**Background**

A regional education authority equips secondary schools for robotics lessons and buys by yearly tender. It needs a six-wheel robot car chassis, supplied as a kit that pupils build, wire and program. The schools already own the electronics, so the kit comes without them.

**Goals**

- 300 kits a year, at no more than 30 euros each.
- Carry 0.5 kg of boards and battery, also in a jolt of 3 g.
- Drive at 0.3 m/s or more on the level and climb a 15 degree ramp, both loaded.
- Climb a 25 mm step under one side or both.
- Turn on the spot on vinyl and on short carpet.
- Go together without glue, using a screwdriver, small spanner, soldering iron and cutters.
- Any single piece can be reordered for five years.

**Constraints**

- Fits a storage tray 330 x 250 mm and 210 mm deep inside, with the sensor mount fitted.
- At most 700 g without electronics.
- Dry indoor use.
- Three motor driver boards, 43 mm square, holes on a 37 mm square; two channels of 2 A each.
- One controller board, 68.6 x 53.3 mm, with the standard Uno hole pattern.
- One forward-looking ultrasonic sensor: two 16 mm transducers 26 mm apart, holes on 41 x 16.5 mm.
- One micro servo: body 22.5 mm long, screws 28 mm apart.
- A 7.4 V battery pack, about 75 x 40 mm. The drivers lose about 2 V.
- The sensor mount takes 8 N pushing back at the sensor's middle, as when the car drives under a ledge.
- Any part of the running gear that is meant to move takes 30 N by hand at the end of its travel.

# The design

**What the numbers ask**

Aiming at 620 g, the loaded car is 1.12 kg, or 11 N. The cases that size it are:

- payload in a jolt: 0.5 kg x 3 g = 15 N on the deck
- ramp: 11 N x sin 15° = 2.8 N, plus about 0.6 N of rolling drag, 3.4 N in all
- 8 N on the sensor mount
- 30 N by hand on moving running gear

**Six wheels on a 25 mm step**

| Layout | Result |
|---|---|
| Six fixed legs | With the front wheels 25 mm up, the middle ones hang 25 x 102.5/223.5 = 11 mm in the air |
| Rockers, bogies and a differential | Best contact, but more pivots and a linkage across the body |
| Two fixed rear legs, two free front bogies | Two pivots, nothing across the body |

I take the third, for price. The frame then stands on four points. On a one-sided step it rocks and a wheel can go light. Steering is by running the two sides at different speeds.

The axles lie at 106.5 mm behind the deck's middle, 4 behind and 117 ahead. With 67 mm wheels that gives 290.5 mm over the tyres.

**Where the bogie turns**

The tyres' pull acts at the floor and the frame holds back at the pivot, so driving forward unloads the front wheel. The pivot is 52 mm up and 49 mm ahead of the middle axle. The front wheel lifts when pull over load passes 49/52 = 0.94. A pivot in the middle of the side beam, 112 mm up, would let it lift at 0.44, well within a rubber tyre's grip.

The front axle is 72 mm ahead of the pivot, so it carries 49/121 = 40% of the bogie's load. That helps it up a step and lets it slide round in a turn.

The swing is 25° nose down and 35° nose up. At full nose down the middle tyre stays 5 mm from the side plate's arm, seen from the side.

**Motors within 30 euros**

Metal gear motors at about 8 euros each would spend 48 euros. I buy plastic TT gear motors with matching wheels. Each takes 1.5 A stalled, so one 2 A driver channel serves each motor.

| Per wheel | Needs | Has |
|---|---|---|
| Ramp | 3.4 N / 6 x 0.0335 m = 0.019 N m | 0.03 N m, assumed for steady running |
| Spin on a floor with friction 1 | about 0.04 N m, to be tested | 0.08 N m stalled at 6 V, 0.07 at 5.4 V |

At 5.4 V the 1:48 gearbox turns at 180 rpm unloaded, or 0.63 m/s. The 1:120 version would give 0.25 m/s and miss the target.

The shaft runs in the gearbox's 1.2 mm walls. Twice an even share of a 3 g jolt is 11 N at the wheel. The overhang makes that 25 N on the near wall, over 5.4 x 1.2 mm: 4 MPa. The 2 mm steel rod that joins the shaft's two halves bends hardest: 14 N from the far wall x 13.4 mm over 0.79 mm³ is about 240 MPa. C45 steel would bear that, but a 30 N push by hand on the wheel makes it 240 MPa x 30/11 = about 650 MPa, and C45 yields at about 500. I therefore order the gear motors with rods of spring steel wire, which stays elastic beyond 1,000 MPa. They may cost more. The near wall then sees about 11 MPa, which ABS bears.

**One sheet, 3 mm**

A mould at some 8,000 euros would add 27 euros to each of a year's 300 kits. Laser cutting needs no tooling, and any plate can be cut again singly. MDF is the cheapest sheet that holds slots and nuts indoors.

Thickness is bounded on both sides. At 5 mm the plates gain about 145 g and the car passes 700 g. At 2 mm the outer side plate would see 23 MPa from a 30 N push on a wheel, against the 18 MPa I allow for short loads in MDF, about 80% of its bending strength.

| Piece | Count | Material | Process |
|---|---|---|---|
| Deck | 1 | MDF 3 | laser engraved and cut |
| Outer, inner side plate | 2 + 2 | MDF 3 | laser cut |
| Cross spacer, stop bar | 2 + 2 | MDF 3 | laser cut |
| Bogie plate | 4 | MDF 3 | laser cut |
| Sensor bracket, sensor brace | 1 + 2 | MDF 3 | laser cut |
| Gear motor, wheel with tyre | 6 + 6 | ABS, acetal, steel, copper; ABS, rubber | bought |
| M3 screws, nuts; ties | 23, 23; 8 | steel; nylon | bought |

Laser cutting asks for flat pieces, so every corner joint is a tab in a slot. Slots are 0.3 mm larger than their tabs, and tabs have 0.5 mm lead-in chamfers. M3 nuts sit in T-slots, so the joints come apart again.

**Plates that clamp the motors**

Each gearbox is 19 mm thick and sits between two plates. Two M3x30 screws pass 25 mm of stack and a 2.4 mm nut. The plates are therefore the motor mounts, legs and frame in one.

Each side plate runs from the rear leg, at 45°, through a beam, 30 mm deep on the inner plate and 35 mm on the outer, to an arm that holds the pivot. The inner arm ends in an 11 mm radius, against 12 mm outside, because it passes between the bogie's motors.

**A pivot made of one screw**

The bogie sits 3.2 mm inboard of the side frame, so the four plates interleave on one M3x35. The lock nut is run up and eased three quarters of a turn, which gives 0.4 mm over two gaps. Holes of 3.1 mm in the frame and 3.2 mm in the bogie leave under 1° of tilt when new. Bushes would wear less, but cost parts.

The stop bar stands in a notch of the bogie and ends the swing both ways. A 30 N push at the front axle, 74 mm from the pivot, puts about 80 N on the bar, 27 mm above the pivot. The bogie's pivot hole sees about 12 MPa.

The outer side plate is weakest under its front deck screw. A beam as shallow as the inner plate's would leave 21.5 mm of depth there. With the bogie nose down, 30 N x 130 mm / (3 x 21.5²/6) would give 17 MPa if this plate carries it all. A push on the wheel is worse: the tyre's middle is 39 mm outboard of the inner plate and the two plates are 22 mm apart, so 17 MPa x 39/22 = 30 MPa. The outer beam is therefore 35 mm deep and meets the arm in a 30 mm radius. That leaves 30 mm under the screw, and the two pushes give 9 and 15 MPa. The middle tyre still passes 2.5 mm below the beam. The inner beam stays at 30 mm, because the bogie's motors swing close under it. It keeps 21.5 mm under its own front deck screw, so a push on the bogie's plates still gives 17 MPa there if the inner plate carries it all.

**A deck for the schools' boards**

The deck is 170 x 235 mm. The three drivers stand in a row, the controller ahead of them, and 48 mm remains behind for the battery. Engraved outlines show pupils where the boards go.

The side plates support the deck over 60 mm of its length. With 15 N in mid-span, M = 15 x 110/4 = 412 N mm. Beside the cable opening 49.5 mm of width is left, so the stress is 412/(49.5 x 9/6) = 5.6 MPa. The drivers' middle lies 17.5 mm behind the supported length, which adds about 1 MPa lengthwise.

The sensor bracket stands ahead of the controller. The brief's 8 N acts 42 mm above the deck, which makes 336 N mm. Alone, the bracket would pry on its nut over half the sheet's thickness, 1.5 mm: 224 N on a seat of 6.3 mm², or 36 MPa, which crushes it. Two braces behind the stem bear on the deck 12 mm behind the screw, so the nut holds 28 N, under 5 MPa. The stem bends hardest just above the braces: 8 N x 18 mm / (26 x 9/6) = 4 MPa. The head is weaker: the load reaches the stem through two webs 4 mm high, below the sensor's eyes, which bend and twist. Their stress is not worked out yet. The stem is 26 mm wide, so that the sensor's plug hangs between the braces.

**Twelve leads through one opening**

Each motor has two 26 AWG leads, tied close by. Those of a bogie make a slack loop past the pivot, rise along the stop bar and are tied again above the swing. All cross the open top of the inner side plate and come up through the deck's 19 x 10.5 mm opening to the drivers' screw terminals.

**Building and repairing it**

1. Solder the leads; clamp two motors between each pair of bogie plates.
2. On each inner side plate set the spacer, stop bar and rear motor; close with the outer plate.
3. Slide the bogie up over the arms; fit the pivot screw; tie the leads.
4. Put nuts in the T-slots, seat both sides in the deck and drive six screws from above.
5. Push the two braces into the sensor bracket from behind, set all three in the deck and screw the bracket on from below; press on the wheels.

To remove a bogie, free its leads at the terminals, cut one tie and draw the pivot screw. Nothing is unsoldered.

**Check against the brief**

| Target | Verdict |
|---|---|
| 300 a year, 30 euros | Not costed; quotes are needed before release, above all for the motors with spring steel rods. MDF, laser cutting, plastic gear motors and bare pivots serve it |
| 0.5 kg, 3 g jolt | Met: under 7 MPa in the deck, where 18 is allowed, and about 240 MPa in the shafts' steel rods, elastic beyond 1,000 |
| 0.3 m/s, 15° ramp | Met by calculation: 0.6 m/s on the level, 0.019 of an assumed 0.03 N m on the ramp |
| 25 mm step | To be tested, above all under one side |
| Turn on the spot | To be tested. On grippy floors it takes about 0.04 N m, over the assumed steady 0.03. How long the motors bear that must be worked out; if too briefly, they need more torque |
| Tools, no glue | Met: tabs, M3 screws and nuts, ties, soldered leads and pressed-on wheels need only the four tools named |
| Reordering | Met for plates, cut singly. Motors are a widely sold size, but not with spring steel rods, so five years' supply of those is still to be secured |
| Tray 330 x 250 x 210 | Met: 293 mm at most as the bogies swing, 220 wide, 184.5 high |
| 700 g | Met: 620 g estimated |
| Dry indoor use | Met: plain MDF is made for dry rooms |
| Boards, sensor, servo, battery | Met: driver holes on 37 mm, the Uno's four, 17 mm sensor eyes 26 mm apart with holes on 41 x 16.5 mm, a 23 mm servo opening with screws 28 mm apart, and 48 mm for the 40 mm battery |
| 8 N on the sensor | Not shown yet for the head's 4 mm webs, to be worked out before release. The rest holds by calculation, with the braces: 4 MPa in the stem, under 5 MPa at the nut's seat |
| 30 N on moving gear | To be tested at the pivot holes, which see 12 MPa from a push on the bogie's plates and more from one on the wheel, at the seats of the front deck nuts, and in the inner side plate, where a push on the bogie's plates gives up to 17 MPa, too near the 18 allowed. First, the load of a push on the wheel must be worked out for those holes and seats, and the inner plate's front T-slot made shallower: 7.5 mm instead of 8.5 would give 15 MPa. By calculation the outer side plate holds, at 9 MPa for the first push and 15 MPa for the second, and so does the shaft's spring steel rod, at about 650 MPa |

The sensor bracket is the weakest place, and a blow at full speed would break it. That stays open: it needs a bumper, which isn't in the model yet, or the buyer's word that replacing a small plate on one screw will do. Without its braces it would not take the brief's 8 N. The pivot holes will wear, and camber will grow with them. A running test must show how fast, and whether they need bushes.

design.py (build123d, millimetres) builds the pieces and their assembly, and ends with product, the parts list, where each made piece names the folder of its shop programs. Its other words: bodies: what moves as one, the first standing still; joins: how the copies of a body hold; joints: a tree, each at 0 in the pose drawn; holds_by: the pair that keeps a setting, or hand, or load; lifted: off the floor for this move; flexible: thin and springy; stops: copies that meet at the end of a range; couples: gears, screws, belts and cables; rolls: how it runs on the floor; cables: drawn only; order: each copy with the way it comes from, and how far; show: about six seconds of the product at work; along: threaded on before the wire is fixed; carries: the load of its use; yearly: how many are made in a year; spec: the ratings, loads, sizes and flows of such a product; drives: what moves each axis; tools: tool points with their payload. Part 1 of 2:

FILE: design.py
"""Six-wheel rover chassis of laser-cut MDF: a deck, two fixed rear legs and two free front bogies."""

from collections import namedtuple
from functools import cache
from math import acos, asin, cos, degrees, pi, prod, radians, sin, tan

from build123d import *


# ---- Sheet and its joints
SHEET = 3
SLOT_PLAY = 0.3
TAB_LEAD = 0.5
M3_HOLE = 3.4  # ISO 273 medium
NUT_POCKET = (5.8, 2.7)  # ISO 4032 M3
NUT_SEAT = 4  # from a plate's edge to the nut
T_SLOT_DEPTH = 8.5
NUT_FLATS, NUT_H = 5.5, 2.4
LOCK_NUT_H, LOCK_NUT_COLLAR = 4, 5.2  # ISO 10511 M3
MOTOR_SCREW_L, PIVOT_SCREW_L, JOINT_SCREW_L = 30, 35, 10
ENGRAVE_WIDTH, ENGRAVE_DEPTH = 0.45, 0.3

# ---- Running gear
DECK_TOP = 130
DECK_UNDER = DECK_TOP - SHEET
WHEEL_D, WHEEL_W = 67, 26
AXLE_Z = WHEEL_D / 2
REAR_Y, MIDDLE_Y, FRONT_Y = -106.5, -4, 117
REAR_ANGLE = 45
MIDDLE_ANGLE, FRONT_ANGLE = 65, 140  # the inner side plate's arm swings between these two motors
LEGS = {"rear": (REAR_Y, REAR_ANGLE), "middle": (MIDDLE_Y, MIDDLE_ANGLE), "front": (FRONT_Y, FRONT_ANGLE)}
# The pivot is low, so that the tyres slip before their pull lifts a wheel, and near the middle axle, so that the
#   front wheels run light, climb a step and slide round in a turn
PIVOT_Y, PIVOT_Z = 45, 52
PIVOT = Vector(PIVOT_Y, PIVOT_Z)
LEG_GAP = 19
PLATE_OFFSET = (LEG_GAP + SHEET) / 2
FRAME_X = 66
# The kit has no bush or washer: the bogie turns on its M3x35, which sits snug in the side plates
PIVOT_SEAT, PIVOT_BORE = 3.1, 3.2  # in the side plates, in the bogie plates
BOGIE_PLAY = 0.2  # on the inboard side of each side plate; the lock nut is run up to the plates and eased three quarters of a turn
BOGIE_X = FRAME_X - SHEET - BOGIE_PLAY
NOSE_DOWN, NOSE_UP = 25, 35  # the bogie's swing; its weight brings it back from both ends

# ---- Deck
DECK_W, DECK_L, DECK_R = 170, 235, 4
FRAME_Y = -2
FRAME_TAB, SPACER_TAB = 20, 7
FRAME_SCREW = 25  # before and behind the tab
BOARD_HOLE = 3.5
CABLE_OPENING = (19, 10.5)
WINDOW, WINDOW_AT = (13, 19), (66.5, -84.5)
DRIVER, DRIVER_HOLES, DRIVER_PITCH, DRIVER_Y = 43, 37, 50, -47.5  # L298N module
UNO_AT = (26.7, 11)  # Arduino Uno R3; its own x runs forward
UNO_OUTLINE = [(0, 0), (66, 0), (66, 2.5), (68.6, 5.1), (68.6, 37.8), (66, 40.4), (66, 53.3), (0, 53.3)]
UNO_HOLES = [(14, 2.5), (15.2, 50.8), (66, 7.6), (66, 35.6)]
SIDE_GRID_AT, SIDE_GRID_PITCH = (54.5, 54), 38
REAR_GRID_AT, REAR_GRID_PITCH = (8.5, -92), (30, 14.5)
BETWEEN_Y, BETWEEN_PITCH = -50, 27
SPARE_HOLES = [(-17.5, -22), (10.5, -22)]
TAIL_HOLE, TAIL_PITCH, TAIL_Y = 4, 7.5, -112
TIE_SLOT, TIE_X, TIE_Y = (11, 4), (29, 79), 46
CROSS_SLOT, CROSS_SLOT_X, CROSS_SLOT_Y = (16.5, 3.5), (-62, 47), 29.5
WIRE_SLOT, WIRE_SLOTS_AT = (10.5, 5), [(38, -60.5), (-36, -88.5), (23, -99)]
SERVO_CUTOUT, SERVO_Y, SERVO_SCREWS = (23, 15), 107, 28  # SG90 micro servo
SERVO_HOLE = 2.2

# ---- Sensor bracket, for an HC-SR04
BRACKET_Y = 94.5
STEM_W, STEM_TAB = 26, 5
STEM_TAB_PITCH = STEM_W - STEM_TAB
STEM_BLEND = 1
BRACE_L, BRACE_H, BRACE_TIP = 12, 24, 5  # behind the stem, and short of the controller
BRACE_PITCH = 17  # the sensor's plug hangs between the two
BRACE_FOOT, BRACE_HOOK = 6, 14  # the middles of its tabs: in the deck, behind the stem; in the stem, above the deck
HEAD, HEAD_Z = (60, 25), 42
EYE_D, EYE_PITCH = 17, 26
CRYSTAL_CUTOUT = (12, 21)
SENSOR_HOLES = (41, 16.5)
SENSOR_HOLE = 2.8  # leaves a web to the eye

# ---- Legs; lengths run up the leg from its axle
LEG_W, FOOT_W, FOOT_END, FOOT_R = 30, 24, 14, 4
FOOT_STEP = (12, 16)
HUB_HOLE, BOSS_HOLE = 12, 7
STRAP_WINDOW, STRAP_WINDOW_AT = (25, 12), 40.5
BEAM_DEPTH, KNEE_R = 30, 10  # the middle tyre stays under the beam through the whole swing
# Radius of the nose, the angles at which its rear and front edges rise, radius of its rear root, and depth of the beam
OUTER_ARM = (12, 100, 86, 30, 35)  # deep under the front deck screw, for a push on the wheel
INNER_ARM = (11, 82, 82, 6, BEAM_DEPTH)  # slimmer, as it passes between the bogie's motors
SHOULDER_Y, SHOULDER_DROP, SHOULDER_ANGLE = 30, 6, 60  # room under the deck for an accessory's nut and for the leads
SPACER_EAR, SPACER_EAR_DROP, SPACER_SCREW_DROP = 10, 11, 23
BOGIE_LEG, BOGIE_BELLY, BOGIE_R = 58, 12, 4  # the belly lies so far under the pivot
STOP_BAR_H, STOP_BAR_EAR = 20, 14
STOP_AHEAD, STOP_ABOVE = 3, 27  # the stop bar's middle, from the pivot
STOP_BAR_Y, STOP_BAR_Z = PIVOT_Y + STOP_AHEAD, PIVOT_Z + STOP_ABOVE
NOTCH_FLOOR, NOTCH_R = 14, 3  # of the notch for the stop bar, above the pivot

# ---- TT gear motor; x runs from the output shaft to the motor, z along the shaft
BOX_NOSE, BOX_END, BOX_W, BOX_R, BOX_WALL = -11.2, 25.8, 22.5, 4, 1.2
SEAM = -1
NECK_L, NECK_D, NECK_FLATS = 11.5, 22.4, 17
NOSE_TAB, NOSE_EYE_X, NOSE_EYE_D = (5, 5, 2.6), -14, 2.4
LOCATING_BOSS_D, LOCATING_BOSS_H = 4, 1.5
MOUNT_X, MOUNT_PITCH, MOUNT_HOLE = 20.5, 17.5, 3.2
CASE_SCREW_X, CASE_SCREW_PITCH, CASE_SCREW_SEAT = 23, 10, -7.5
CASE_SCREW_L, CASE_SCREW_D, CASE_SCREW_HEAD, PILLAR_D = 12, 2, (3.5, 1.6), 5
PEG_X, PEG_PITCH, PEG_D, PEG_L = -8.2, 16.6, 1.6, 2
LUG_X, LUG = 30.5, (2.5, 3, 1.6)
SHAFT_D, SHAFT_FLATS, SHAFT_L, FLAT_L = 5.4, 3.7, 37, 8
ROD_D, ROD_L, PIN_L, COLLAR_D = 2, 32, 18, 7
RUN_PLAY, PUSH_FIT = 0.1, 0.04
CAN_L, CAN_D, CAN_FLATS, CAN_WALL = 20, 20, 15, 0.5  # 130 frame
CAN_END = BOX_END + CAN_L
CAP_L = 5
CAP_END = CAN_END + CAP_L
BOSS_D, BOSS_L, BUSH_D = 6, 1.6, 4.4
CAN_NOTCH = (1.8, 4)
CAN_VENT_D, CAN_VENT_AT = 2, 2  # from the can's face
STRAP_W, STRAP_T, STRAP_FROM = 10, 0.7, 28.5
TAG_X, TAG_Y, TAG_T, BRUSH_W = 48.3, 8, 0.3, 1.6
ARMATURE_D, STACK_X, STACK_L, POLES, POLE_W, COMMUTATOR_D = 12.6, 35, 9, 3, 2, 4
COIL_FROM, COIL_TO, COIL_END, AIR_GAP = 2.2, 4.7, 2, 0.4
MODULE, BACKLASH, PRESSURE_ANGLE = 0.5, 0.08, 20
PINION_TEETH, CROWN_TEETH = 9, 24  # 24/9 x 36/12 x 32/16 x 36/12 = 48
STAGES = [(12, 36), (16, 32), (12, 36)]
CROWN_Z = (-8.2, 0.2)  # each gear's levels along the shaft: hub, end of its pinion
SECOND_Z = (-2.3, -0.1, 4.4)  # wheel, pinion, end
THIRD_Z = (0.3, 2.2, 4.2, 8.2)  # hub, wheel, pinion, end
OUTPUT_Z = (4.5, 4.8, 7.6)  # hub, wheel, end
PIN_X = MODULE * sum(STAGES[0]) / 2
PINION_X, PINION_L = 16.5, 4.5
RATIO = CROWN_TEETH / PINION_TEETH * prod(wheel / pinion for pinion, wheel in STAGES)
ROTOR_RPM = 9600  # unloaded, on 6 V

# ---- Wheel; z points outboard from the middle of the tyre
WHEEL_OFFSET = 31  # from the middle of the gearbox
RIM_D, RIM_SEAT_D, RIM_BORE, RIM_W, RIM_LIP = 52, 50.4, 48.4, 25.4, 1.2
HUB_D = 10
RIM_STEP = (0.4, 1)  # in both mouths of the rim: wider, deep
SPOKES, SPOKE_ROOT, SPOKE_TIP, SPOKE_DEPTH, SPOKE_WALL = 5, 12, 5, 6, 1.2
RIB_T, RIB_AT_HUB = 1, 8  # behind each spoke
TYRE_WALL = 3
WALL_RING_D, WALL_RING_W = 57, 0.6  # a groove round each side wall
TREAD_BLOCKS, TREAD_DEPTH, BLOCK_L, BLOCK_SLANT = 24, 0.7, 6.4, 30
CENTRE_ROW, SHOULDER_ROW = (0.7, 6.5), (7.9, 12)

# ---- Ties and leads
TIE_W, TIE_T, TIE_HEAD = 2.5, 1, (4.5, 3.5)
LEAD_D, LEAD_LANE, LEAD_BEND = 1.2, 1.3, 4.5  # 26 AWG, side by side
REAR_TIE_AT = 75  # up the rear leg
BOGIE_TIE_AT, BOGIE_TIE_UNDER = {"middle": 28, "front": 48}, 19  # up each leg and under it, where the arms never pass
LOOM_TIE_Z, LOOM_W = 114, 5  # for a bogie's four leads, above its swing
LEAD_LOOP = {"middle": ((-10, -2), 30), "front": ((11, -7), 160)}  # the slack beside the pivot: place and heading
LEAD_OVER_Y = -48  # where the rear leads cross the inner side plate's edge
LEAD_OVER_Z = DECK_UNDER - SHOULDER_DROP + LEAD_BEND
LEAD_RUN_X = 44  # under the deck, between its rows of holes
LEAD_ROW_Y = FRAME_Y - 3  # in the cable opening

SIDES = {"left": -1, "right": 1}
UP = (Align.CENTER, Align.CENTER, Align.MIN)
DOWN = (Align.CENTER, Align.CENTER, Align.MAX)


def polar(radius, angle):
    return Vector(radius * cos(radians(angle)), radius * sin(radians(angle)))


def rise(point, angle, height):
    """Where a line through the point, at that angle, reaches that height."""
    return Vector(point.X + (height - point.Y) / tan(radians(angle)), height)


def leg_heading(place, turn):
    """A direction seen from the side: 0 is up that leg, and 90 toward its underside."""
    angle = LEGS[place][1]
    return angle - turn if angle < 90 else angle + turn


def on_leg(place, along, under):
    """A point seen from the side: so far up that leg from its axle, and so far toward its underside."""
    return Vector(LEGS[place][0], AXLE_Z) + polar(along, leg_heading(place, 0)) + polar(under, leg_heading(place, 90))


# ================================================================ Laser-cut pieces

def tab(width):
    """A tab that stands on the x axis, with lead-in chamfers."""
    with BuildSketch() as sketch:
        Rectangle(width, SHEET, align=(Align.CENTER, Align.MIN))
        chamfer(sketch.vertices().group_by(Axis.Y)[-1], TAB_LEAD)
    return sketch.sketch


def slot(width, height):
    with BuildSketch() as sketch:
        Rectangle(width + SLOT_PLAY, height + SLOT_PLAY)
    return sketch.sketch


def t_slot():
    """The channel of an M3 screw and the pocket of its nut, below an edge on the x axis."""
    with BuildSketch() as sketch:
        Rectangle(M3_HOLE, T_SLOT_DEPTH, align=(Align.CENTER, Align.MAX))
        with Locations((0, -NUT_SEAT)):
            Rectangle(*NUT_POCKET, align=(Align.CENTER, Align.MAX))
    return sketch.sketch


def tie_eyes(web):
    """Two square eyes for a cable tie, on either side of a web along x."""
    with BuildSketch() as sketch:
        with GridLocations(0, web + SHEET, 1, 2):
            Rectangle(SHEET, SHEET)
    return sketch.sketch


def leg(length):
    """A leg along x from its axle, with the openings for a TT gear motor and its wheel's hub."""
    with BuildSketch() as sketch:
        half = [(-FOOT_END, FOOT_W / 2), (FOOT_STEP[0], FOOT_W / 2), (FOOT_STEP[1], LEG_W / 2), (length, LEG_W / 2)]
        Polygon(*[(x, -y) for x, y in half], *reversed(half), align=None)
        fillet(sketch.vertices().group_by(Axis.X)[0], FOOT_R)
        Circle(HUB_HOLE / 2, mode=Mode.SUBTRACT)
        with Locations((PIN_X, 0)):
            Circle(BOSS_HOLE / 2, mode=Mode.SUBTRACT)
        with Locations((MOUNT_X, -MOUNT_PITCH / 2), (MOUNT_X, MOUNT_PITCH / 2)):
            Circle(M3_HOLE / 2, mode=Mode.SUBTRACT)
        with Locations((STRAP_WINDOW_AT, 0)):
            Rectangle(*STRAP_WINDOW, mode=Mode.SUBTRACT)
    return sketch.sketch


def on_uno(points):
    return [(UNO_AT[0] - y, UNO_AT[1] + x) for x, y in points]


def board_outlines():
    """The places of the three drivers and the controller."""
    with BuildSketch() as sketch:
        with Locations((0, DRIVER_Y)), GridLocations(DRIVER_PITCH, 0, 3, 1):
            Rectangle(DRIVER, DRIVER)
        Polygon(*on_uno(UNO_OUTLINE), align=None)
    return sketch.sketch


DECK_SCREWS = [(side * (FRAME_X + across * PLATE_OFFSET), FRAME_Y + along * FRAME_SCREW)
               for side in SIDES.values() for across, along in ((1, -1), (1, 1), (-1, 1))]


def deck_blank():
    with BuildSketch() as sketch:
        RectangleRounded(DECK_W, DECK_L, DECK_R)
        # side frames and sensor bracket
        with Locations((0, FRAME_Y)):
            SlotOverall(*CABLE_OPENING, mode=Mode.SUBTRACT)
            with GridLocations(2 * FRAME_X, 0, 2, 1):
                add(slot(SPACER_TAB, SHEET), mode=Mode.SUBTRACT)
                with GridLocations(2 * PLATE_OFFSET, 0, 2, 1):
                    add(slot(SHEET, FRAME_TAB), mode=Mode.SUBTRACT)
        with Locations((0, BRACKET_Y)), GridLocations(STEM_TAB_PITCH, 0, 2, 1):
            add(slot(STEM_TAB, SHEET), mode=Mode.SUBTRACT)
        with Locations((0, BRACKET_Y - SHEET / 2 - BRACE_FOOT)), GridLocations(BRACE_PITCH, 0, 2, 1):
            add(slot(SHEET, STEM_TAB), mode=Mode.SUBTRACT)
        with Locations(*DECK_SCREWS, (0, BRACKET_Y)):
            Circle(M3_HOLE / 2, mode=Mode.SUBTRACT)
        # boards
        with Locations((0, DRIVER_Y)), GridLocations(DRIVER_PITCH, 0, 3, 1), GridLocations(DRIVER_HOLES, DRIVER_HOLES, 2, 2):
            Circle(BOARD_HOLE / 2, mode=Mode.SUBTRACT)
        with Locations(*on_uno(UNO_HOLES), *SPARE_HOLES):
            Circle(BOARD_HOLE / 2, mode=Mode.SUBTRACT)
        # accessories
        with Locations((0, SIDE_GRID_AT[1])), GridLocations(2 * SIDE_GRID_AT[0], 0, 2, 1), GridLocations(SIDE_GRID_PITCH, SIDE_GRID_PITCH, 2, 2):
            Circle(BOARD_HOLE / 2, mode=Mode.SUBTRACT)
        with Locations((0, BETWEEN_Y)), GridLocations(DRIVER_PITCH, BETWEEN_PITCH, 2, 2):
            Circle(BOARD_HOLE / 2, mode=Mode.SUBTRACT)
        with Locations(REAR_GRID_AT), GridLocations(*REAR_GRID_PITCH, 3, 3):
            Circle(BOARD_HOLE / 2, mode=Mode.SUBTRACT)
        with Locations((0, TAIL_Y)), GridLocations(TAIL_PITCH, 0, 3, 1):
            Circle(TAIL_HOLE / 2, mode=Mode.SUBTRACT)
        with Locations((0, SERVO_Y)):
            Rectangle(*SERVO_CUTOUT, mode=Mode.SUBTRACT)
            with GridLocations(SERVO_SCREWS, 0, 2, 1):
                Circle(SERVO_HOLE / 2, mode=Mode.SUBTRACT)
        # cable ways
        with Locations((0, WINDOW_AT[1])), GridLocations(2 * WINDOW_AT[0], 0, 2, 1):
            Rectangle(*WINDOW, mode=Mode.SUBTRACT)
        with Locations(*[(side * x, TIE_Y) for side in SIDES.values() for x in TIE_X]):
            SlotOverall(*TIE_SLOT, rotation=90, mode=Mode.SUBTRACT)
        with Locations(*[(x, CROSS_SLOT_Y) for x in CROSS_SLOT_X]):
            SlotOverall(*CROSS_SLOT, mode=Mode.SUBTRACT)
        with Locations(*WIRE_SLOTS_AT):
            SlotOverall(*WIRE_SLOT, rotation=90, mode=Mode.SUBTRACT)
    return sketch.sketch


def make_deck():
    outlines = board_outlines()
    with BuildPart() as deck:
        extrude(deck_blank(), SHEET)
        with BuildSketch(Plane.XY.offset(SHEET)):
            for place in outlines.faces():
                offset(place, ENGRAVE_WIDTH / 2, kind=Kind.INTERSECTION, mode=Mode.ADD)
                offset(place, -ENGRAVE_WIDTH / 2, kind=Kind.INTERSECTION, mode=Mode.SUBTRACT)
        extrude(amount=-ENGRAVE_DEPTH, mode=Mode.SUBTRACT)
    return deck.part


def side_outline(screws, arm):
    """Rear leg, beam and bogie arm in one, about the rear axle; x is forward. screws: the T-slots, from the tab."""
    axle = Vector(REAR_Y, AXLE_Z)
    top, middle, pivot = DECK_UNDER - AXLE_Z, FRAME_Y - REAR_Y, PIVOT - axle
    nose_r, rear_edge, front_edge, root_r, depth = arm
    under, top_end = top - depth, Vector(SHOULDER_Y - REAR_Y, top)
    thigh = STRAP_WINDOW_AT + STRAP_WINDOW[0]
    leg_over, leg_under = (on_leg("rear", thigh, way * LEG_W / 2) - axle for way in (-1, 1))
    nose_rear, nose_front = pivot + polar(nose_r, rear_edge + 90), pivot + polar(nose_r, front_edge - 90)
    beam_middle, shoulder = Vector(middle, under), rise(top_end, -SHOULDER_ANGLE, top - SHOULDER_DROP)
    with BuildSketch() as sketch:
        with BuildLine():  # beam and arm
            FilletPolyline(leg_under, rise(leg_under, REAR_ANGLE, under), beam_middle, radius=KNEE_R)
            FilletPolyline(beam_middle, rise(nose_rear, rear_edge, under), nose_rear, radius=root_r)
            ThreePointArc(nose_rear, pivot + polar(nose_r, 270), nose_front)
            FilletPolyline(nose_front, rise(nose_front, front_edge, shoulder.Y), shoulder, radius=KNEE_R)
            Line(shoulder, top_end)
            FilletPolyline(top_end, rise(leg_over, REAR_ANGLE, top), leg_over, radius=KNEE_R)
            Line(leg_over, leg_under)
        make_face()
        add(leg(thigh), rotation=REAR_ANGLE)
        with Locations((middle, top)):
            add(tab(FRAME_TAB))
            with Locations(*[(y, 0) for y in screws]):
                add(t_slot(), mode=Mode.SUBTRACT)
            with Locations((0, -SPACER_EAR_DROP)):
                add(slot(SHEET, SPACER_EAR), mode=Mode.SUBTRACT)
        with Locations(pivot):
            Circle(PIVOT_SEAT / 2, mode=Mode.SUBTRACT)
            with Locations((STOP_AHEAD, STOP_ABOVE)):
                add(slot(SHEET, STOP_BAR_EAR), mode=Mode.SUBTRACT)
    return sketch.sketch


def make_outer_side_plate():
    with BuildPart() as plate:
        extrude(side_outline((-FRAME_SCREW, FRAME_SCREW), OUTER_ARM), SHEET)
        with Locations((FRAME_Y - REAR_Y, DECK_UNDER - SPACER_SCREW_DROP - AXLE_Z)):  # the cross spacer's screw
            Hole(M3_HOLE / 2)
    return plate.part


def make_inner_side_plate():
    with BuildPart() as plate:
        extrude(side_outline((FRAME_SCREW,), INNER_ARM), SHEET)
        with BuildSketch():  # for the ties of the rear motor's leads and of the bogie's
            with Locations(polar(REAR_TIE_AT, REAR_ANGLE)):
                add(tie_eyes(SHEET), rotation=REAR_ANGLE)
            with Locations((STOP_BAR_Y - REAR_Y, LOOM_TIE_Z - AXLE_Z)):
                add(tie_eyes(LOOM_W), rotation=90)
        extrude(amount=SHEET, mode=Mode.SUBTRACT)
    return plate.part


def stop_notch():
    """The notch in which the stop bar stands, about the pivot: each flank comes flat on the bar at one end of the swing."""
    flanks = [[Vector(STOP_AHEAD + way * SHEET / 2, height).rotate(Axis.Z, swing) for height in (NOTCH_FLOOR, BOGIE_LEG)]
              for way, swing in ((1, -NOSE_UP), (-1, NOSE_DOWN))]
    with BuildSketch() as sketch:
        Polygon(*flanks[0], *reversed(flanks[1]), align=None)
        fillet(sketch.vertices().sort_by(Axis.Y)[:2], NOTCH_R)
    return sketch.sketch


def make_bogie_plate():
    # Two legs, and between them a web that carries the pivot
    places, blank = ("middle", "front"), leg(BOGIE_LEG).face()
    ears = [on_leg(place, BOGIE_LEG, -LEG_W / 2) - PIVOT for place in places]
    belly = [rise(on_leg(place, 0, HUB_HOLE) - PIVOT, LEGS[place][1], -BOGIE_BELLY) for place in places]
    with BuildPart() as plate:
        with BuildSketch() as outline:
            Polygon(*belly, *reversed(ears), align=None)
            for place in places:
                with Locations(on_leg(place, 0, 0) - PIVOT):
                    add(Face(blank.outer_wire()), rotation=LEGS[place][1])
                    add([Face(opening) for opening in blank.inner_wires()], rotation=LEGS[place][1], mode=Mode.SUBTRACT)
            add(stop_notch(), mode=Mode.SUBTRACT)
            fillet(outline.face().outer_wire().vertices().filter_by_position(Axis.Y, STOP_ABOVE, BOGIE_LEG), BOGIE_R)
            for place in places:
                with Locations(on_leg(place, BOGIE_TIE_AT[place], BOGIE_TIE_UNDER) - PIVOT):
                    add(tie_eyes(SHEET), rotation=leg_heading(place, 90), mode=Mode.SUBTRACT)
            Circle(PIVOT_BORE / 2, mode=Mode.SUBTRACT)
        extrude(amount=SHEET)
    return plate.part


def make_cross_spacer():
    """Squares the two side plates under the deck."""
    with BuildPart() as spacer:
        with BuildSketch():
            Rectangle(LEG_GAP, BEAM_DEPTH, align=(Align.CENTER, Align.MAX))
            add(tab(SPACER_TAB))
            for side in SIDES.values():
                with Locations((side * LEG_GAP / 2, -SPACER_EAR_DROP)):
                    add(tab(SPACER_EAR), rotation=-90 * side)
            with Locations((LEG_GAP / 2, -SPACER_SCREW_DROP)):
                add(t_slot(), rotation=-90, mode=Mode.SUBTRACT)
        extrude(amount=SHEET)
    return spacer.part


def make_stop_bar():
    # Shut in between the two arms just above the pivot: it props them apart, and ends the bogie's swing both ways
    with BuildPart() as bar:
        with BuildSketch():
            Rectangle(LEG_GAP, STOP_BAR_H)
            for side in SIDES.values():
                with Locations((side * LEG_GAP / 2, 0)):
                    add(tab(STOP_BAR_EAR), rotation=-90 * side)
        extrude(amount=SHEET)
    return bar.part


def make_sensor_bracket():
    with BuildPart() as bracket:
        with BuildSketch() as outline:
            Rectangle(STEM_W, HEAD_Z, align=(Align.CENTER, Align.MIN))
            with GridLocations(STEM_TAB_PITCH, 0, 2, 1):
                add(tab(STEM_TAB), rotation=180)
            add(t_slot(), rotation=180, mode=Mode.SUBTRACT)
            with Locations((0, BRACE_HOOK)), GridLocations(BRACE_PITCH, 0, 2, 1):
                add(slot(SHEET, STEM_TAB), mode=Mode.SUBTRACT)
            with Locations((0, HEAD_Z)):
                SlotOverall(*HEAD)
                RectangleRounded(*CRYSTAL_CUTOUT, 1, mode=Mode.SUBTRACT)
                with GridLocations(EYE_PITCH, 0, 2, 1):
                    Circle(EYE_D / 2, mode=Mode.SUBTRACT)
                with GridLocations(*SENSOR_HOLES, 2, 2):
                    Circle(SENSOR_HOLE / 2, mode=Mode.SUBTRACT)
            chin = outline.vertices().filter_by_position(Axis.Y, HEAD_Z - HEAD[1] / 2 - 1, HEAD_Z - HEAD[1] / 2 + 1)
            fillet(chin.sort_by(Axis.X)[1:3], STEM_BLEND)
        extrude(amount=SHEET)
    return bracket.part


def make_sensor_brace():
    """Stands behind the bracket's stem, hooked into it and into the deck; x is forward, from the stem's back."""
    with BuildPart() as brace:
        with BuildSketch():
            Polygon((0, 0), (0, BRACE_H), (-BRACE_TIP, BRACE_H), (-BRACE_L, BRACE_TIP), (-BRACE_L, 0), align=None)
            with Locations((0, BRACE_HOOK)):
                add(tab(STEM_TAB), rotation=-90)
            with Locations((-BRACE_FOOT, 0)):
                add(tab(STEM_TAB), rotation=180)
        extrude(amount=SHEET)
    return brace.part


# ================================================================ Bought: the TT gear motor

def across_motor(x):
    """The plane square to the rotor, with its origin on the rotor's axis."""
    return Plane((x, 0, SEAM), x_dir=(0, 1, 0), z_dir=(1, 0, 0))


def two_flats(diameter, flats):
    with BuildSketch() as sketch:
        Circle(diameter / 2)
        Rectangle(diameter + 1, flats, mode=Mode.INTERSECT)
    return sketch.sketch


def pair(x, pitch, z=0):
    return [(x, side * pitch / 2, z) for side in SIDES.values()]


@cache
def housing():
    """Both halves of the gearbox, before they are parted at the seam."""
    with BuildPart() as box:
        with BuildSketch() as plan:
            with Locations((BOX_NOSE, 0)):
                Rectangle(BOX_END - BOX_NOSE, BOX_W, align=(Align.MIN, Align.CENTER))
            fillet(plan.vertices().group_by(Axis.X)[0], BOX_R)
        extrude(amount=LEG_GAP / 2, both=True)
        fillet([e for e in box.edges() if abs(e.center().Z) > 1 and e.center().X < BOX_END - 1], 0.7)
        with BuildSketch(across_motor(BOX_END)):
            add(two_flats(NECK_D, NECK_FLATS))
        extrude(amount=NECK_L)
        with BuildSketch(Plane.XY.offset(SEAM)) as nose:
            with Locations((BOX_NOSE, 0)):
                Rectangle(*NOSE_TAB[:2], align=(Align.MAX, Align.CENTER))
            fillet(nose.vertices().group_by(Axis.X)[0], 1)
            with Locations((NOSE_EYE_X, 0)):
                Circle(NOSE_EYE_D / 2, mode=Mode.SUBTRACT)
        extrude(amount=NOSE_TAB[2] / 2, both=True)
        with BuildSketch(Plane.XZ):  # the strap's lugs
            for side in SIDES.values():
                root = SEAM + side * NECK_FLATS / 2
                Polygon(*[(LUG_X, root), (LUG_X + LUG[0], root), (LUG_X + LUG[0] / 3, root + side * LUG[2]), (LUG_X, root + side * LUG[2])][::side], align=None)
        extrude(amount=LUG[1] / 2, both=True)
        with Locations((PIN_X, 0, -LEG_GAP / 2)):
            Cylinder(LOCATING_BOSS_D / 2, LOCATING_BOSS_H, align=DOWN)
        # gear room, bosses and motor seat
        with BuildSketch():
            offset(plan.sketch, -BOX_WALL, mode=Mode.ADD)
            with Locations(*pair(MOUNT_X, MOUNT_PITCH), *pair(CASE_SCREW_X, CASE_SCREW_PITCH)):
                Circle(PILLAR_D / 2, mode=Mode.SUBTRACT)
            with Locations(*pair(BOX_END - PILLAR_D / 2, MOUNT_PITCH)):
                Rectangle(PILLAR_D, PILLAR_D, mode=Mode.SUBTRACT)
            with Locations(*pair(PEG_X, PEG_PITCH)):
                Circle(PEG_D, mode=Mode.SUBTRACT)
        extrude(amount=LEG_GAP / 2 - BOX_WALL, both=True, mode=Mode.SUBTRACT)
        with BuildSketch(across_motor(BOX_END)):
            add(two_flats(CAN_D, CAN_FLATS))
        extrude(amount=NECK_L, mode=Mode.SUBTRACT)
        with Locations(across_motor(BOX_END)):
            Cylinder(BOSS_D / 2, BOSS_L, align=DOWN, mode=Mode.SUBTRACT)
        Cylinder((SHAFT_D + RUN_PLAY) / 2, LEG_GAP, mode=Mode.SUBTRACT)
        with Locations(*pair(MOUNT_X, MOUNT_PITCH)):
            Cylinder(MOUNT_HOLE / 2, LEG_GAP, mode=Mode.SUBTRACT)
        with Locations((PIN_X, 0)):
            Cylinder(ROD_D / 2, PIN_L, mode=Mode.SUBTRACT)
        with Locations(*pair(CASE_SCREW_X, CASE_SCREW_PITCH, CASE_SCREW_SEAT)):
            Cylinder(CASE_SCREW_HEAD[0] / 2 + 0.15, 2 * CASE_SCREW_HEAD[1], align=DOWN, mode=Mode.SUBTRACT)
            Cylinder(CASE_SCREW_D / 2, CASE_SCREW_L + CASE_SCREW_D, align=UP, mode=Mode.SUBTRACT)
    return box.part


def make_gearbox_case():
    with BuildPart() as case:
        add(housing())
        split(bisect_by=Plane.XY.offset(SEAM), keep=Keep.TOP)
        with Locations(*pair(PEG_X, PEG_PITCH, SEAM)):
            Cylinder(PEG_D / 2, PEG_L + 0.5, align=UP, mode=Mode.SUBTRACT)
    return case.part


def make_gearbox_cover():
    with BuildPart() as cover:
        add(housing())
        split(bisect_by=Plane.XY.offset(SEAM), keep=Keep.BOTTOM)
        with Locations(*pair(PEG_X, PEG_PITCH, SEAM)):
            Cylinder(PEG_D / 2, PEG_L, align=UP)
    return cover.part


def make_gear_pin():
    with BuildPart() as pin:
        with Locations((PIN_X, 0)):
            Cylinder(ROD_D / 2, PIN_L)
    return pin.part


def spur(teeth, gap_first=False):
    """Involute teeth, with a tooth or a gap on the x axis."""
    pitch = MODULE * teeth / 2
    base, tip, root = pitch * cos(radians(PRESSURE_ANGLE)), pitch + MODULE, pitch - 1.25 * MODULE
    foot = max(base, root)

    def involute(radius):
        angle = acos(min(base / radius, 1))
        return tan(angle) - angle

    def half(radius):
        return degrees((pi * MODULE / 2 - BACKLASH) / (2 * pitch) + involute(pitch) - involute(radius))

    with BuildSketch() as tooth:
        with BuildLine():
            for way in (-1, 1):
                ThreePointArc(*[polar(r, way * half(r)) for r in (foot, pitch, tip)])
            Line(polar(tip, -half(tip)), polar(tip, half(tip)))
            Polyline(*[polar(r, way * half(foot)) for r, way in ((foot, -1), (root - MODULE / 2, -1), (root - MODULE / 2, 1), (foot, 1))])
        make_face()
    with BuildSketch() as sketch:
        Circle(root)
        with PolarLocations(0, teeth, start_angle=180 / teeth * gap_first):
            add(tooth.sketch)
    return sketch.sketch


def make_crown_gear():
    # Turns the drive through 90 degrees
    pitch_z, pitch_r = SEAM - MODULE * PINION_TEETH / 2, MODULE * CROWN_TEETH / 2
    face_z = pitch_z - 1.3 * MODULE
    with BuildPart() as tooth:
        with BuildSketch(Plane.YZ.offset(pitch_r)):
            Polygon((-0.5, face_z), (0.5, face_z), (0.1, pitch_z + 0.9 * MODULE), (-0.1, pitch_z + 0.9 * MODULE), align=None)
        extrude(amount=0.6, both=True)
    with BuildPart() as gear:
        with Locations((0, 0, face_z)):
            Cylinder(pitch_r + 0.8, 1.2, align=DOWN)
            Cylinder(ROD_D, face_z - CROWN_Z[0], align=DOWN)
        with PolarLocations(0, CROWN_TEETH, start_angle=180 / CROWN_TEETH):
            add(tooth.part)
        extrude(Plane.XY.offset(face_z) * spur(STAGES[0][0], True), CROWN_Z[1] - face_z)
        Hole((ROD_D + RUN_PLAY) / 2)
    return gear.part


def make_second_gear():
    # Free on the output rod
    with BuildPart() as gear:
        for teeth, start, end in zip((STAGES[0][1], STAGES[1][0]), SECOND_Z, SECOND_Z[1:]):
            extrude(Plane.XY.offset(start) * spur(teeth), end - start)
        Hole((ROD_D + RUN_PLAY) / 2)
    return gear.part


def make_third_gear():
    # Free on the gear pin
    with BuildPart() as gear:
        for teeth, start, end in zip((STAGES[1][1], STAGES[2][0]), THIRD_Z[1:], THIRD_Z[2:]):
            extrude(Plane.XY.offset(start) * spur(teeth, True), end - start)
        with Locations((0, 0, THIRD_Z[0])):
            Cylinder(ROD_D, THIRD_Z[1] - THIRD_Z[0], align=UP)
        Hole((ROD_D + RUN_PLAY) / 2)
    return gear.part


def stub(start):
    """One end of the output shaft, up z from start: thrust collar, journal and two flats."""
    with BuildPart() as end:
        with Locations((0, 0, start)):
            Cylinder(SHAFT_D / 2, SHAFT_L / 2 - start, align=UP)
        chamfer(end.edges().sort_by(Axis.Z)[-1], 0.3)
        with Locations((0, 0, LEG_GAP / 2 - BOX_WALL - RUN_PLAY)):
            Cylinder(COLLAR_D / 2, 1, align=DOWN)
        with Locations(*pair(0, SHAFT_FLATS + 2, SHAFT_L / 2)):
            Box(SHAFT_D, 2, FLAT_L, align=DOWN, mode=Mode.SUBTRACT)
    return end.part


def make_output_gear():
    with BuildPart() as gear:
        add(stub(OUTPUT_Z[0]))
        extrude(Plane.XY.offset(OUTPUT_Z[1]) * spur(STAGES[2][1]), OUTPUT_Z[2] - OUTPUT_Z[1])
        Hole((ROD_D - PUSH_FIT) / 2)
    return gear.part


def make_output_stub():
    with BuildPart() as end:
        add(stub(RUN_PLAY - SECOND_Z[0]), rotation=(180, 0, 0))
        Hole((ROD_D - PUSH_FIT) / 2)
    return end.part


def make_output_rod():
    with BuildPart() as rod:
        Cylinder(ROD_D / 2, ROD_L)
    return rod.part


def make_motor_can():
    with BuildPart() as can:
        with BuildSketch(across_motor(BOX_END)):
            add(two_flats(CAN_D, CAN_FLATS))
        extrude(amount=CAN_L)
        fillet(can.edges().group_by(Axis.X)[0], 0.8)
        with BuildSketch(across_motor(BOX_END + CAN_WALL)):
            add(two_flats(CAN_D - 2 * CAN_WALL, CAN_FLATS - 2 * CAN_WALL))
        extrude(amount=CAN_L, mode=Mode.SUBTRACT)
        with Locations(across_motor(BOX_END)):
            Cylinder(BOSS_D / 2, BOSS_L, align=DOWN)
            Cylinder(BUSH_D / 2, 2 * BOSS_L, mode=Mode.SUBTRACT)
        with Locations((CAN_END, 0, SEAM)):
            Box(2 * CAN_NOTCH[0], CAN_D, CAN_NOTCH[1], mode=Mode.SUBTRACT)
        with Locations((BOX_END + CAN_VENT_AT, 0, SEAM)):
            Cylinder(CAN_VENT_D / 2, 2 * CAN_D, rotation=(90, 0, 0), mode=Mode.SUBTRACT)
    return can.part


def make_motor_bush():
    with BuildPart() as bush:
        with BuildSketch(across_motor(BOX_END - BOSS_L)):
            Circle(BUSH_D / 2)
            Circle((ROD_D + RUN_PLAY / 2) / 2, mode=Mode.SUBTRACT)
        extrude(amount=BOSS_L + CAN_WALL)
    return bush.part


def make_magnet():
    # A ferrite shell about z
    with BuildPart() as magnet:
        with BuildSketch():
            add(two_flats(CAN_D - 2 * CAN_WALL, CAN_FLATS - 3))
            Circle(ARMATURE_D / 2 + AIR_GAP, mode=Mode.SUBTRACT)
            split(bisect_by=Plane.YZ.offset(3.5))
        extrude(amount=STACK_L / 2 + 1.5, both=True)
    return magnet.part


def make_end_cap():
    with BuildPart() as cap:
        with BuildSketch(across_motor(CAN_END)):
            add(two_flats(CAN_D, CAN_FLATS))
        extrude(amount=CAP_L)
        fillet(cap.edges().group_by(Axis.X)[-1], 1)
        with BuildSketch(across_motor(CAN_END)):  # spigot, and the keys in the can's notches
            add(two_flats(CAN_D - 2 * CAN_WALL, CAN_FLATS - 2 * CAN_WALL))
            add(two_flats(CAN_D, CAN_NOTCH[1]))
        extrude(amount=-CAN_NOTCH[0])
        with Locations(*pair(CAN_END - 1, CAN_D, SEAM)):
            Box(CAP_L + 1, 1.4, CAN_NOTCH[1] - 1.4, align=(Align.MIN, Align.CENTER, Align.CENTER), mode=Mode.SUBTRACT)
        with Locations(across_motor(CAP_END)):
            Cylinder(BOSS_D / 2, 2, align=UP)
            Cylinder((ROD_D + RUN_PLAY / 2) / 2, CAP_L, mode=Mode.SUBTRACT)
        with BuildSketch(across_motor(CAP_END - BOX_WALL)):  # brush room and slits
            add(two_flats(CAN_D - 4, CAN_FLATS - 3))
        extrude(amount=-CAP_L - CAN_NOTCH[0], mode=Mode.SUBTRACT)
        with Locations(*pair(TAG_X, COMMUTATOR_D + TAG_T, SEAM)):
            Box(BRUSH_W, TAG_T, CAN_FLATS, align=DOWN, mode=Mode.SUBTRACT)
    return cap.part


def make_brush(side):
    # A leaf on the commutator, bent over outside the cap as a solder tag
    flat = SEAM - CAN_FLATS / 2
    with BuildPart() as brush:
        with BuildSketch(Plane.XY.offset(flat)):
            with Locations((TAG_X, side * (COMMUTATOR_D / 2 + TAG_Y) / 2)):
                Rectangle(BRUSH_W, TAG_Y - COMMUTATOR_D / 2)
            with Locations((TAG_X, side * TAG_Y)):
                Circle(1.2)
                Circle(0.5, mode=Mode.SUBTRACT)
        extrude(amount=-TAG_T)
        with Locations((TAG_X, side * (COMMUTATOR_D + TAG_T) / 2, flat)):
            Box(BRUSH_W, TAG_T, CAN_FLATS / 2 + 1.5, align=UP)
    return brush.part


def make_motor_strap():
    with BuildPart() as strap:
        with BuildSketch(Plane.XZ):
            for grown, mode in ((STRAP_T, Mode.ADD), (0, Mode.SUBTRACT)):
                with Locations((CAP_END + grown, SEAM)):
                    RectangleRounded(CAP_END, NECK_FLATS + 2 * grown, 2 + grown, align=(Align.MAX, Align.CENTER), mode=mode)
        extrude(amount=STRAP_W / 2, both=True)
        split(bisect_by=Plane.YZ.offset(STRAP_FROM))
        with Locations((LUG_X, 0, SEAM)):
            Box(LUG[0] + 0.5, LUG[1] + 0.5, 2 * NECK_FLATS, align=(Align.MIN, Align.CENTER, Align.CENTER), mode=Mode.SUBTRACT)
        with Locations(across_motor(CAP_END)):
            Cylinder(BOSS_D / 2 + RUN_PLAY, CAP_L, mode=Mode.SUBTRACT)
    return strap.part


def make_armature():
    with BuildPart() as armature:
        with BuildSketch(across_motor(STACK_X)):
            Circle(ARMATURE_D / 2)
            Circle(ARMATURE_D / 2 - 1, mode=Mode.SUBTRACT)
            with PolarLocations(ARMATURE_D / 2, POLES, start_angle=180 / POLES):
                Rectangle(4, 1.6, mode=Mode.SUBTRACT)
            with PolarLocations(0, POLES):
                Rectangle(ARMATURE_D / 2 - 0.5, POLE_W, align=(Align.MIN, Align.CENTER))
            Circle(2)
        extrude(amount=STACK_L / 2, both=True)
        with Locations(across_motor(PINION_X)):
            Cylinder(ROD_D / 2, CAP_END + 2.5 - PINION_X, align=UP)
    return armature.part


def make_winding():
    with BuildPart() as coil:
        with BuildSketch(Plane.YZ.offset(COIL_FROM)):
            RectangleRounded(POLE_W + 2.6, STACK_L + 2 * COIL_END, 1.6)
            Rectangle(POLE_W, STACK_L, mode=Mode.SUBTRACT)
        extrude(amount=COIL_TO - COIL_FROM)
    with BuildPart() as winding:
        with Locations(across_motor(STACK_X)):
            with PolarLocations(0, POLES):
                add(coil.part)
            with Locations((0, 0, STACK_L / 2 + COIL_END - 0.5)):
                Cylinder(2.8, 2, align=UP)
                Cylinder(COMMUTATOR_D / 2, 2, align=UP, mode=Mode.SUBTRACT)
    return winding.part


def make_commutator():
    start = STACK_X + STACK_L / 2 + COIL_END
    with BuildPart() as commutator:
        with BuildSketch(across_motor(start)):
            Circle(COMMUTATOR_D / 2)
            Circle(ROD_D / 2, mode=Mode.SUBTRACT)
            with PolarLocations(COMMUTATOR_D / 2, POLES, start_angle=90 / POLES):
                Rectangle(0.8, 0.3, mode=Mode.SUBTRACT)
        extrude(amount=CAP_END - BOX_WALL - RUN_PLAY - start)
    return commutator.part


def make_motor_pinion():
    with BuildPart() as pinion:
        with BuildSketch(across_motor(PINION_X)):
            add(spur(PINION_TEETH), rotation=-90)
            Circle((ROD_D - PUSH_FIT) / 2, mode=Mode.SUBTRACT)
        extrude(amount=PINION_L)
    return pinion.part


# ================================================================ Bought: the wheel

def make_wheel():
    face, socket_floor = RIM_W / 2 - 1.5, SHAFT_L / 2 - WHEEL_OFFSET
    with BuildPart() as rib:
        with BuildSketch(Plane.XZ):
            Polygon((HUB_D / 2 - 1, face - RIB_AT_HUB), (RIM_BORE / 2, face - SPOKE_DEPTH / 2), (RIM_BORE / 2, face), (HUB_D / 2 - 1, face), align=None)
        extrude(amount=RIB_T / 2, both=True)
    with BuildPart() as wheel:
        with BuildSketch(Plane.XZ) as rim:
            half = [(RIM_BORE / 2, RIM_W / 2), (RIM_D / 2, RIM_W / 2), (RIM_D / 2, RIM_W / 2 - RIM_LIP), (RIM_SEAT_D / 2, RIM_W / 2 - RIM_LIP)]
            Polygon(*[(r, -z) for r, z in half], *reversed(half), align=None)
            with Locations((RIM_BORE / 2, 0)), GridLocations(0, RIM_W, 1, 2):
                Rectangle(2 * RIM_STEP[0], 2 * RIM_STEP[1], mode=Mode.SUBTRACT)
            fillet([rim.vertices().group_by(Axis.Y)[end].sort_by(Axis.X)[0] for end in (0, -1)], 0.6)
        revolve()
        with BuildSketch(Plane.XY.offset(face)) as star:  # spokes, hollow from behind
            with PolarLocations(0, SPOKES):
                Polygon((0, -SPOKE_ROOT / 2), (RIM_BORE / 2 + 0.4, -SPOKE_TIP / 2), (RIM_BORE / 2 + 0.4, SPOKE_TIP / 2), (0, SPOKE_ROOT / 2), align=None)
            fillet(star.vertices().sort_by_distance((0, 0, 0))[:SPOKES], 3)
        extrude(amount=-SPOKE_DEPTH)
        with BuildSketch(Plane.XY.offset(face - SPOKE_WALL)):
            offset(star.sketch_local, -SPOKE_WALL, mode=Mode.ADD)
            Circle(HUB_D / 2 + 2, mode=Mode.SUBTRACT)
        extrude(amount=-SPOKE_DEPTH, mode=Mode.SUBTRACT)
        with PolarLocations(0, SPOKES):
            add(rib.part)
        with Locations((0, 0, socket_floor - FLAT_L)):
            Cylinder(HUB_D / 2, face - socket_floor + FLAT_L, align=UP)
        with BuildSketch(Plane.XY.offset(socket_floor)):  # a push fit on the TT gear motor's shaft
            add(two_flats(SHAFT_D - PUSH_FIT, SHAFT_FLATS - PUSH_FIT))
        extrude(amount=-FLAT_L, mode=Mode.SUBTRACT)
        chamfer(wheel.faces().sort_by(Axis.Z)[0].inner_wires()[0].edges(), 0.4)
        with Locations((0, 0, face)):  # centre cup and core
            Cylinder(HUB_D / 2 + 0.5, 3, align=DOWN, mode=Mode.SUBTRACT)
            Cylinder(HUB_D / 2 - 2, face - socket_floor - 2, align=DOWN, mode=Mode.SUBTRACT)
        Hole(ROD_D / 2)
    return wheel.part


def tyre_section(depth):
    """The outside of the tyre, depth below the top of its tread."""
    crown = WHEEL_D / 2 - depth
    flank = degrees(asin((CENTRE_ROW[1] + SHOULDER_ROW[0]) / 2 / crown))
    with BuildSketch(Plane.XZ) as section:
        with BuildLine():
            tread = CenterArc((0, 0), crown, -flank, 2 * flank)
            for end, way in ((0, -1), (1, 1)):
                shoulder = TangentArc(tread @ end, (crown - 3, way * (SHOULDER_ROW[1] + 0.2)), tangent=way * (tread % end))
                ThreePointArc(shoulder @ 1, (RIM_D / 2 + 1.8, way * WHEEL_W / 2), (RIM_D / 2, way * RIM_W / 2))
            Line((RIM_D / 2, -RIM_W / 2), (RIM_D / 2, RIM_W / 2))
        make_face()
    return section.sketch


def make_tyre():
    slant = (CENTRE_ROW[1] - CENTRE_ROW[0]) * tan(radians(BLOCK_SLANT))
    with BuildPart() as blocks:  # one pitch of the tread: its two halves are half a pitch apart
        for side in SIDES.values():
            with BuildSketch(Plane.YZ.rotated((0, 0, (2 + side) * 90 / TREAD_BLOCKS + 30)).offset(RIM_D / 2 + 3.3)):
                for (near, far), lead in ((CENTRE_ROW, slant), (SHOULDER_ROW, 0)):
                    corners = [(-BLOCK_L / 2 - lead, side * near), (BLOCK_L / 2 - lead, side * near), (BLOCK_L / 2, side * far), (-BLOCK_L / 2, side * far)]
                    Polygon(*corners[::side], align=None)
            extrude(amount=WHEEL_D / 4)
        revolve(tyre_section(0), mode=Mode.INTERSECT)
    with BuildPart() as tyre:
        revolve(tyre_section(TREAD_DEPTH))
        with Locations((0, 0, -WHEEL_W / 2), (0, 0, WHEEL_W / 2)):
            Torus(WALL_RING_D / 2, WALL_RING_W / 2, mode=Mode.SUBTRACT)
        Cylinder(RIM_D / 2, RIM_W - 2 * RIM_LIP)  # beads
        Hole(RIM_SEAT_D / 2)
        with PolarLocations(0, TREAD_BLOCKS):
            add(blocks.part, clean=False)
        with BuildSketch(Plane.XZ) as hollow:
            Rectangle(WHEEL_D / 2 - TYRE_WALL, WHEEL_W - 2 * TYRE_WALL, align=(Align.MIN, Align.CENTER))
            fillet(hollow.vertices().group_by(Axis.X)[-1], 4)
        revolve(mode=Mode.SUBTRACT, clean=False)
    return tyre.part


# ================================================================ Bought: fasteners and ties

def make_pan_screw(length, d=3, head_d=5.6, head_h=2.4):
    """ISO 7045, cross recess"""
    with BuildPart() as screw:
        with BuildSketch(Plane.XZ):
            with BuildLine():
                Polyline((0.28 * head_d, head_h), (0, head_h), (0, -length), (0.38 * d, -length), (d / 2, 0.12 * d - length), (d / 2, 0), (head_d / 2, 0), (head_d / 2, 0.42 * head_h))
                TangentArc((head_d / 2, 0.42 * head_h), (0.28 * head_d, head_h), tangent=(0, 1))
            make_face()
        revolve()
        for plane in (Plane.XZ, Plane.YZ):
            with BuildSketch(plane):
                Polygon((-0.15 * d, 0.3 * head_h), (0.15 * d, 0.3 * head_h), (d / 2, head_h), (-d / 2, head_h), align=None)
            extrude(amount=0.12 * d, both=True, mode=Mode.SUBTRACT)
    return screw.part


def make_nut():
    """ISO 4032 M3"""
    with BuildPart() as nut:
        with BuildSketch():
            RegularPolygon(NUT_FLATS / 2, 6, major_radius=False)
        extrude(amount=NUT_H)
        with BuildSketch(Plane.XZ):
            Polygon((1.5, 0), (2.7, 0), (3.3, 0.35), (3.3, NUT_H - 0.35), (2.7, NUT_H), (1.5, NUT_H), align=None)
        revolve(mode=Mode.INTERSECT)
    return nut.part


def make_lock_nut():
    """ISO 10511 M3, with a nylon insert"""
    with BuildPart() as nut:
        add(make_nut())
        with Locations((0, 0, NUT_H)):
            Cylinder(LOCK_NUT_COLLAR / 2, LOCK_NUT_H - NUT_H, align=UP)
        fillet(nut.edges().sort_by(Axis.Z)[-1], 0.4)
        Hole(1.5)
    return nut.part


def make_tie(width, height):
    # A cable tie, drawn tight and trimmed: round the web of a plate below y = 0, and what lies on it to that height
    with BuildPart() as tie:
        with BuildSketch():
            with Locations((0, (height - SHEET) / 2)):
                RectangleRounded(width + 2 * TIE_T, height + SHEET + 2 * TIE_T, TIE_T)
                Rectangle(width, height + SHEET, mode=Mode.SUBTRACT)
        extrude(amount=TIE_W / 2, both=True)
        with Locations((0, height, 0)):
            Box(TIE_HEAD[0], TIE_HEAD[1], TIE_HEAD[0], align=(Align.CENTER, Align.MIN, Align.CENTER))
    return tie.part


# ================================================================ Places

Station = namedtuple("Station", "n name place side carrier motor wheel")

def station(n, hand, place):
    """One wheel drive. The gearbox's cover and its screws' heads face outboard, but inboard on the right rear leg."""
    side = SIDES[hand]
    y, angle = LEGS[place]
    x, facing, carrier = (FRAME_X, 1, "frame") if place == "rear" else (BOGIE_X, -side, f"{hand} bogie")
    up_leg = (0, cos(radians(angle)), sin(radians(angle)))
    return Station(n, f"{hand} {place}", place, side, carrier, Plane((side * x, y, AXLE_Z), up_leg, (facing, 0, 0)),
                   Plane((side * (x + WHEEL_OFFSET), y, AXLE_Z), up_leg, (side, 0, 0)))


def on_face(side, x, point, heading, way):
    """The place of a tie on a plate's face at x, which looks outboard (way 1) or inboard; its leads run along heading."""
    along, off = Vector(0, *tuple(polar(1, heading))[:2]), Vector(side * way, 0, 0)
    return Location(Plane((side * x, point.X, point.Y), off.cross(along), along))


def lead_tie_place(s):
    """On the inner side plate for a rear motor, and on the outer bogie plate for the others."""
    if s.carrier == "frame":
        return on_face(s.side, FRAME_X - LEG_GAP / 2, on_leg(s.place, REAR_TIE_AT, 0), REAR_ANGLE, 1)
    return on_face(s.side, BOGIE_X + LEG_GAP / 2, on_leg(s.place, BOGIE_TIE_AT[s.place], BOGIE_TIE_UNDER), leg_heading(s.place, 90), -1)


STATIONS = [station(2 * row + k + 1, hand, place) for row, place in enumerate(LEGS) for k, hand in enumerate(SIDES)]
MOTORS = [Location(s.motor) for s in STATIONS]
ON_PINS = [motor * Pos(PIN_X, 0) for motor in MOTORS]
CLAMP = LEG_GAP / 2 + SHEET
LOOM_TIES = [on_face(side, FRAME_X - LEG_GAP / 2, Vector(STOP_BAR_Y, LOOM_TIE_Z), 90, 1) for side in SIDES.values()]


def lengthwise(x, y, z):
    """The place of an upright plate that runs forward, by the middle of its thickness."""
    return Location(Plane((x - SHEET / 2, y, z), (0, 1, 0), (1, 0, 0)))


def crosswise(x, y, z, side=1):
    """The place of an upright plate that runs across, with its own x toward that side."""
    return Location(Plane((x, y + side * SHEET / 2, z), (side, 0, 0), (0, -side, 0)))


def on_pivot(side, x, way):
    return Location(Plane((side * x, PIVOT_Y, PIVOT_Z), (0, 1, 0), (way, 0, 0)))


def on_spacer(side, x, way):
    return Location(Plane((side * x, FRAME_Y, DECK_UNDER - SPACER_SCREW_DROP), (0, 1, 0), (way, 0, 0)))


if __name__ == "__main__":
    outer_plate, inner_plate, bogie_plate, spacer = make_outer_side_plate(), make_inner_side_plate(), make_bogie_plate(), make_cross_spacer()
    case, cover, case_screw, gear_pin = make_gearbox_case(), make_gearbox_cover(), make_pan_screw(CASE_SCREW_L, CASE_SCREW_D, *CASE_SCREW_HEAD), make_gear_pin()
    crown, second, third, output, output_stub, rod = make_crown_gear(), make_second_gear(), make_third_gear(), make_output_gear(), make_output_stub(), make_output_rod()
    can, bush, magnet, cap, plus, minus, strap = make_motor_can(), make_motor_bush(), make_magnet(), make_end_cap(), make_brush(-1), make_brush(1), make_motor_strap()
    armature, winding, commutator, pinion = make_armature(), make_winding(), make_commutator(), make_motor_pinion()
    wheel, tyre, lock_nut = make_wheel(), make_tyre(), make_lock_nut()
    brace, stop_bar, loom_tie, lead_tie = make_sensor_brace(), make_stop_bar(), make_tie(LOOM_W, LEAD_D), make_tie(SHEET, LEAD_D)
    motor_screw, pivot_screw, joint_screw, nut = make_pan_screw(MOTOR_SCREW_L), make_pan_screw(PIVOT_SCREW_L), make_pan_screw(JOINT_SCREW_L), make_nut()
    sides = SIDES.values()
    assembly = Compound(children=[
        Location((0, 0, DECK_UNDER)) * make_deck(),  # Deck-1
        crosswise(0, BRACKET_Y, DECK_TOP) * make_sensor_bracket(),  # Sensor bracket-1
        *[lengthwise(side * BRACE_PITCH / 2, BRACKET_Y - SHEET / 2, DECK_TOP) * brace for side in sides],  # Sensor brace
        *[lengthwise(side * (FRAME_X + PLATE_OFFSET), REAR_Y, AXLE_Z) * outer_plate for side in sides],  # Outer side plate
        *[lengthwise(side * (FRAME_X - PLATE_OFFSET), REAR_Y, AXLE_Z) * inner_plate for side in sides],  # Inner side plate
        *[crosswise(side * FRAME_X, FRAME_Y, DECK_UNDER, side) * spacer for side in sides],  # Cross spacer
        *[crosswise(side * FRAME_X, STOP_BAR_Y, STOP_BAR_Z) * stop_bar for side in sides],  # Stop bar
        *[lengthwise(side * (BOGIE_X + way * PLATE_OFFSET), PIVOT_Y, PIVOT_Z) * bogie_plate for way in (1, -1) for side in sides],  # Bogie plate
        *[motor * case for motor in MOTORS],  # Gearbox case
        *[motor * cover for motor in MOTORS],  # Gearbox cover
        *[motor * Location(at, (180, 0, 0)) * case_screw for motor in MOTORS for at in pair(CASE_SCREW_X, CASE_SCREW_PITCH, CASE_SCREW_SEAT)],  # Gearbox screw
        *[motor * gear_pin for motor in MOTORS],  # Gear pin
        *[pin * crown for pin in ON_PINS],  # Crown gear
        *[motor * second for motor in MOTORS],  # Second gear
        *[pin * third for pin in ON_PINS],  # Third gear
        *[motor * output for motor in MOTORS],  # Output gear
        *[motor * output_stub for motor in MOTORS],  # Output stub
        *[motor * rod for motor in MOTORS],  # Output rod
        *[motor * can for motor in MOTORS],  # Motor can
        *[motor * bush for motor in MOTORS],  # Motor bush
        *[motor * Location(across_motor(STACK_X)) * Rot(0, 0, turn) * magnet for motor in MOTORS for turn in (0, 180)],  # Magnet
        *[motor * cap for motor in MOTORS],  # End cap
        *[motor * plus for motor in MOTORS],  # Plus brush
        *[motor * minus for motor in MOTORS],  # Minus brush
        *[motor * strap for motor in MOTORS],  # Motor strap
        *[motor * armature for motor in MOTORS],  # Armature
        *[motor * winding for motor in MOTORS],  # Winding
        *[motor * commutator for motor in MOTORS],  # Commutator
        *[motor * pinion for motor in MOTORS],  # Motor pinion
        *[Location(s.wheel) * wheel for s in STATIONS],  # Wheel
        *[Location(s.wheel) * tyre for s in STATIONS],  # Tyre
        *[motor * Location(at, (180, 0, 0)) * motor_screw for motor in MOTORS for at in pair(MOUNT_X, MOUNT_PITCH, -CLAMP)],  # Motor screw
        *[motor * Location(at) * nut for motor in MOTORS for at in pair(MOUNT_X, MOUNT_PITCH, CLAMP)],  # Motor nut
        *[on_pivot(side, FRAME_X + CLAMP, side) * pivot_screw for side in sides],  # Pivot screw
        *[on_pivot(side, BOGIE_X - CLAMP - BOGIE_PLAY, -side) * lock_nut for side in sides],  # Pivot nut
        *[Location((x, y, DECK_TOP)) * joint_screw for x, y in DECK_SCREWS],  # Deck screw
        Location((0, BRACKET_Y, DECK_UNDER), (180, 0, 0)) * joint_screw,  # Deck screw-7
        *[Location((x, y, DECK_UNDER - NUT_SEAT - NUT_H)) * nut for x, y in DECK_SCREWS],  # Deck nut
        Location((0, BRACKET_Y, DECK_TOP + NUT_SEAT), (0, 0, 90)) * nut,  # Deck nut-7
        *[on_spacer(side, FRAME_X + CLAMP, side) * joint_screw for side in sides],  # Spacer screw
        *[on_spacer(side, FRAME_X + LEG_GAP / 2 - NUT_SEAT, -side) * nut for side in sides],  # Spacer nut
        *[lead_tie_place(s) * lead_tie for s in STATIONS],  # Lead tie
        *[place * loom_tie for place in LOOM_TIES],  # Loom tie
    ])


# ================================================================ Product

GEAR_MOTOR = f"TT gear motor, 1:{RATIO:.0f} gearbox, 3-6 V DC, 1.5 A stall, double shaft"  # ordered with output rods of spring steel wire
TT_WHEEL = f"TT wheel {WHEEL_D} x {WHEEL_W} with rubber tyre"
MAGNET_GRAMS = 2.2
YELLOW, WHITE = "#f0cc0c plastic", "white plastic"
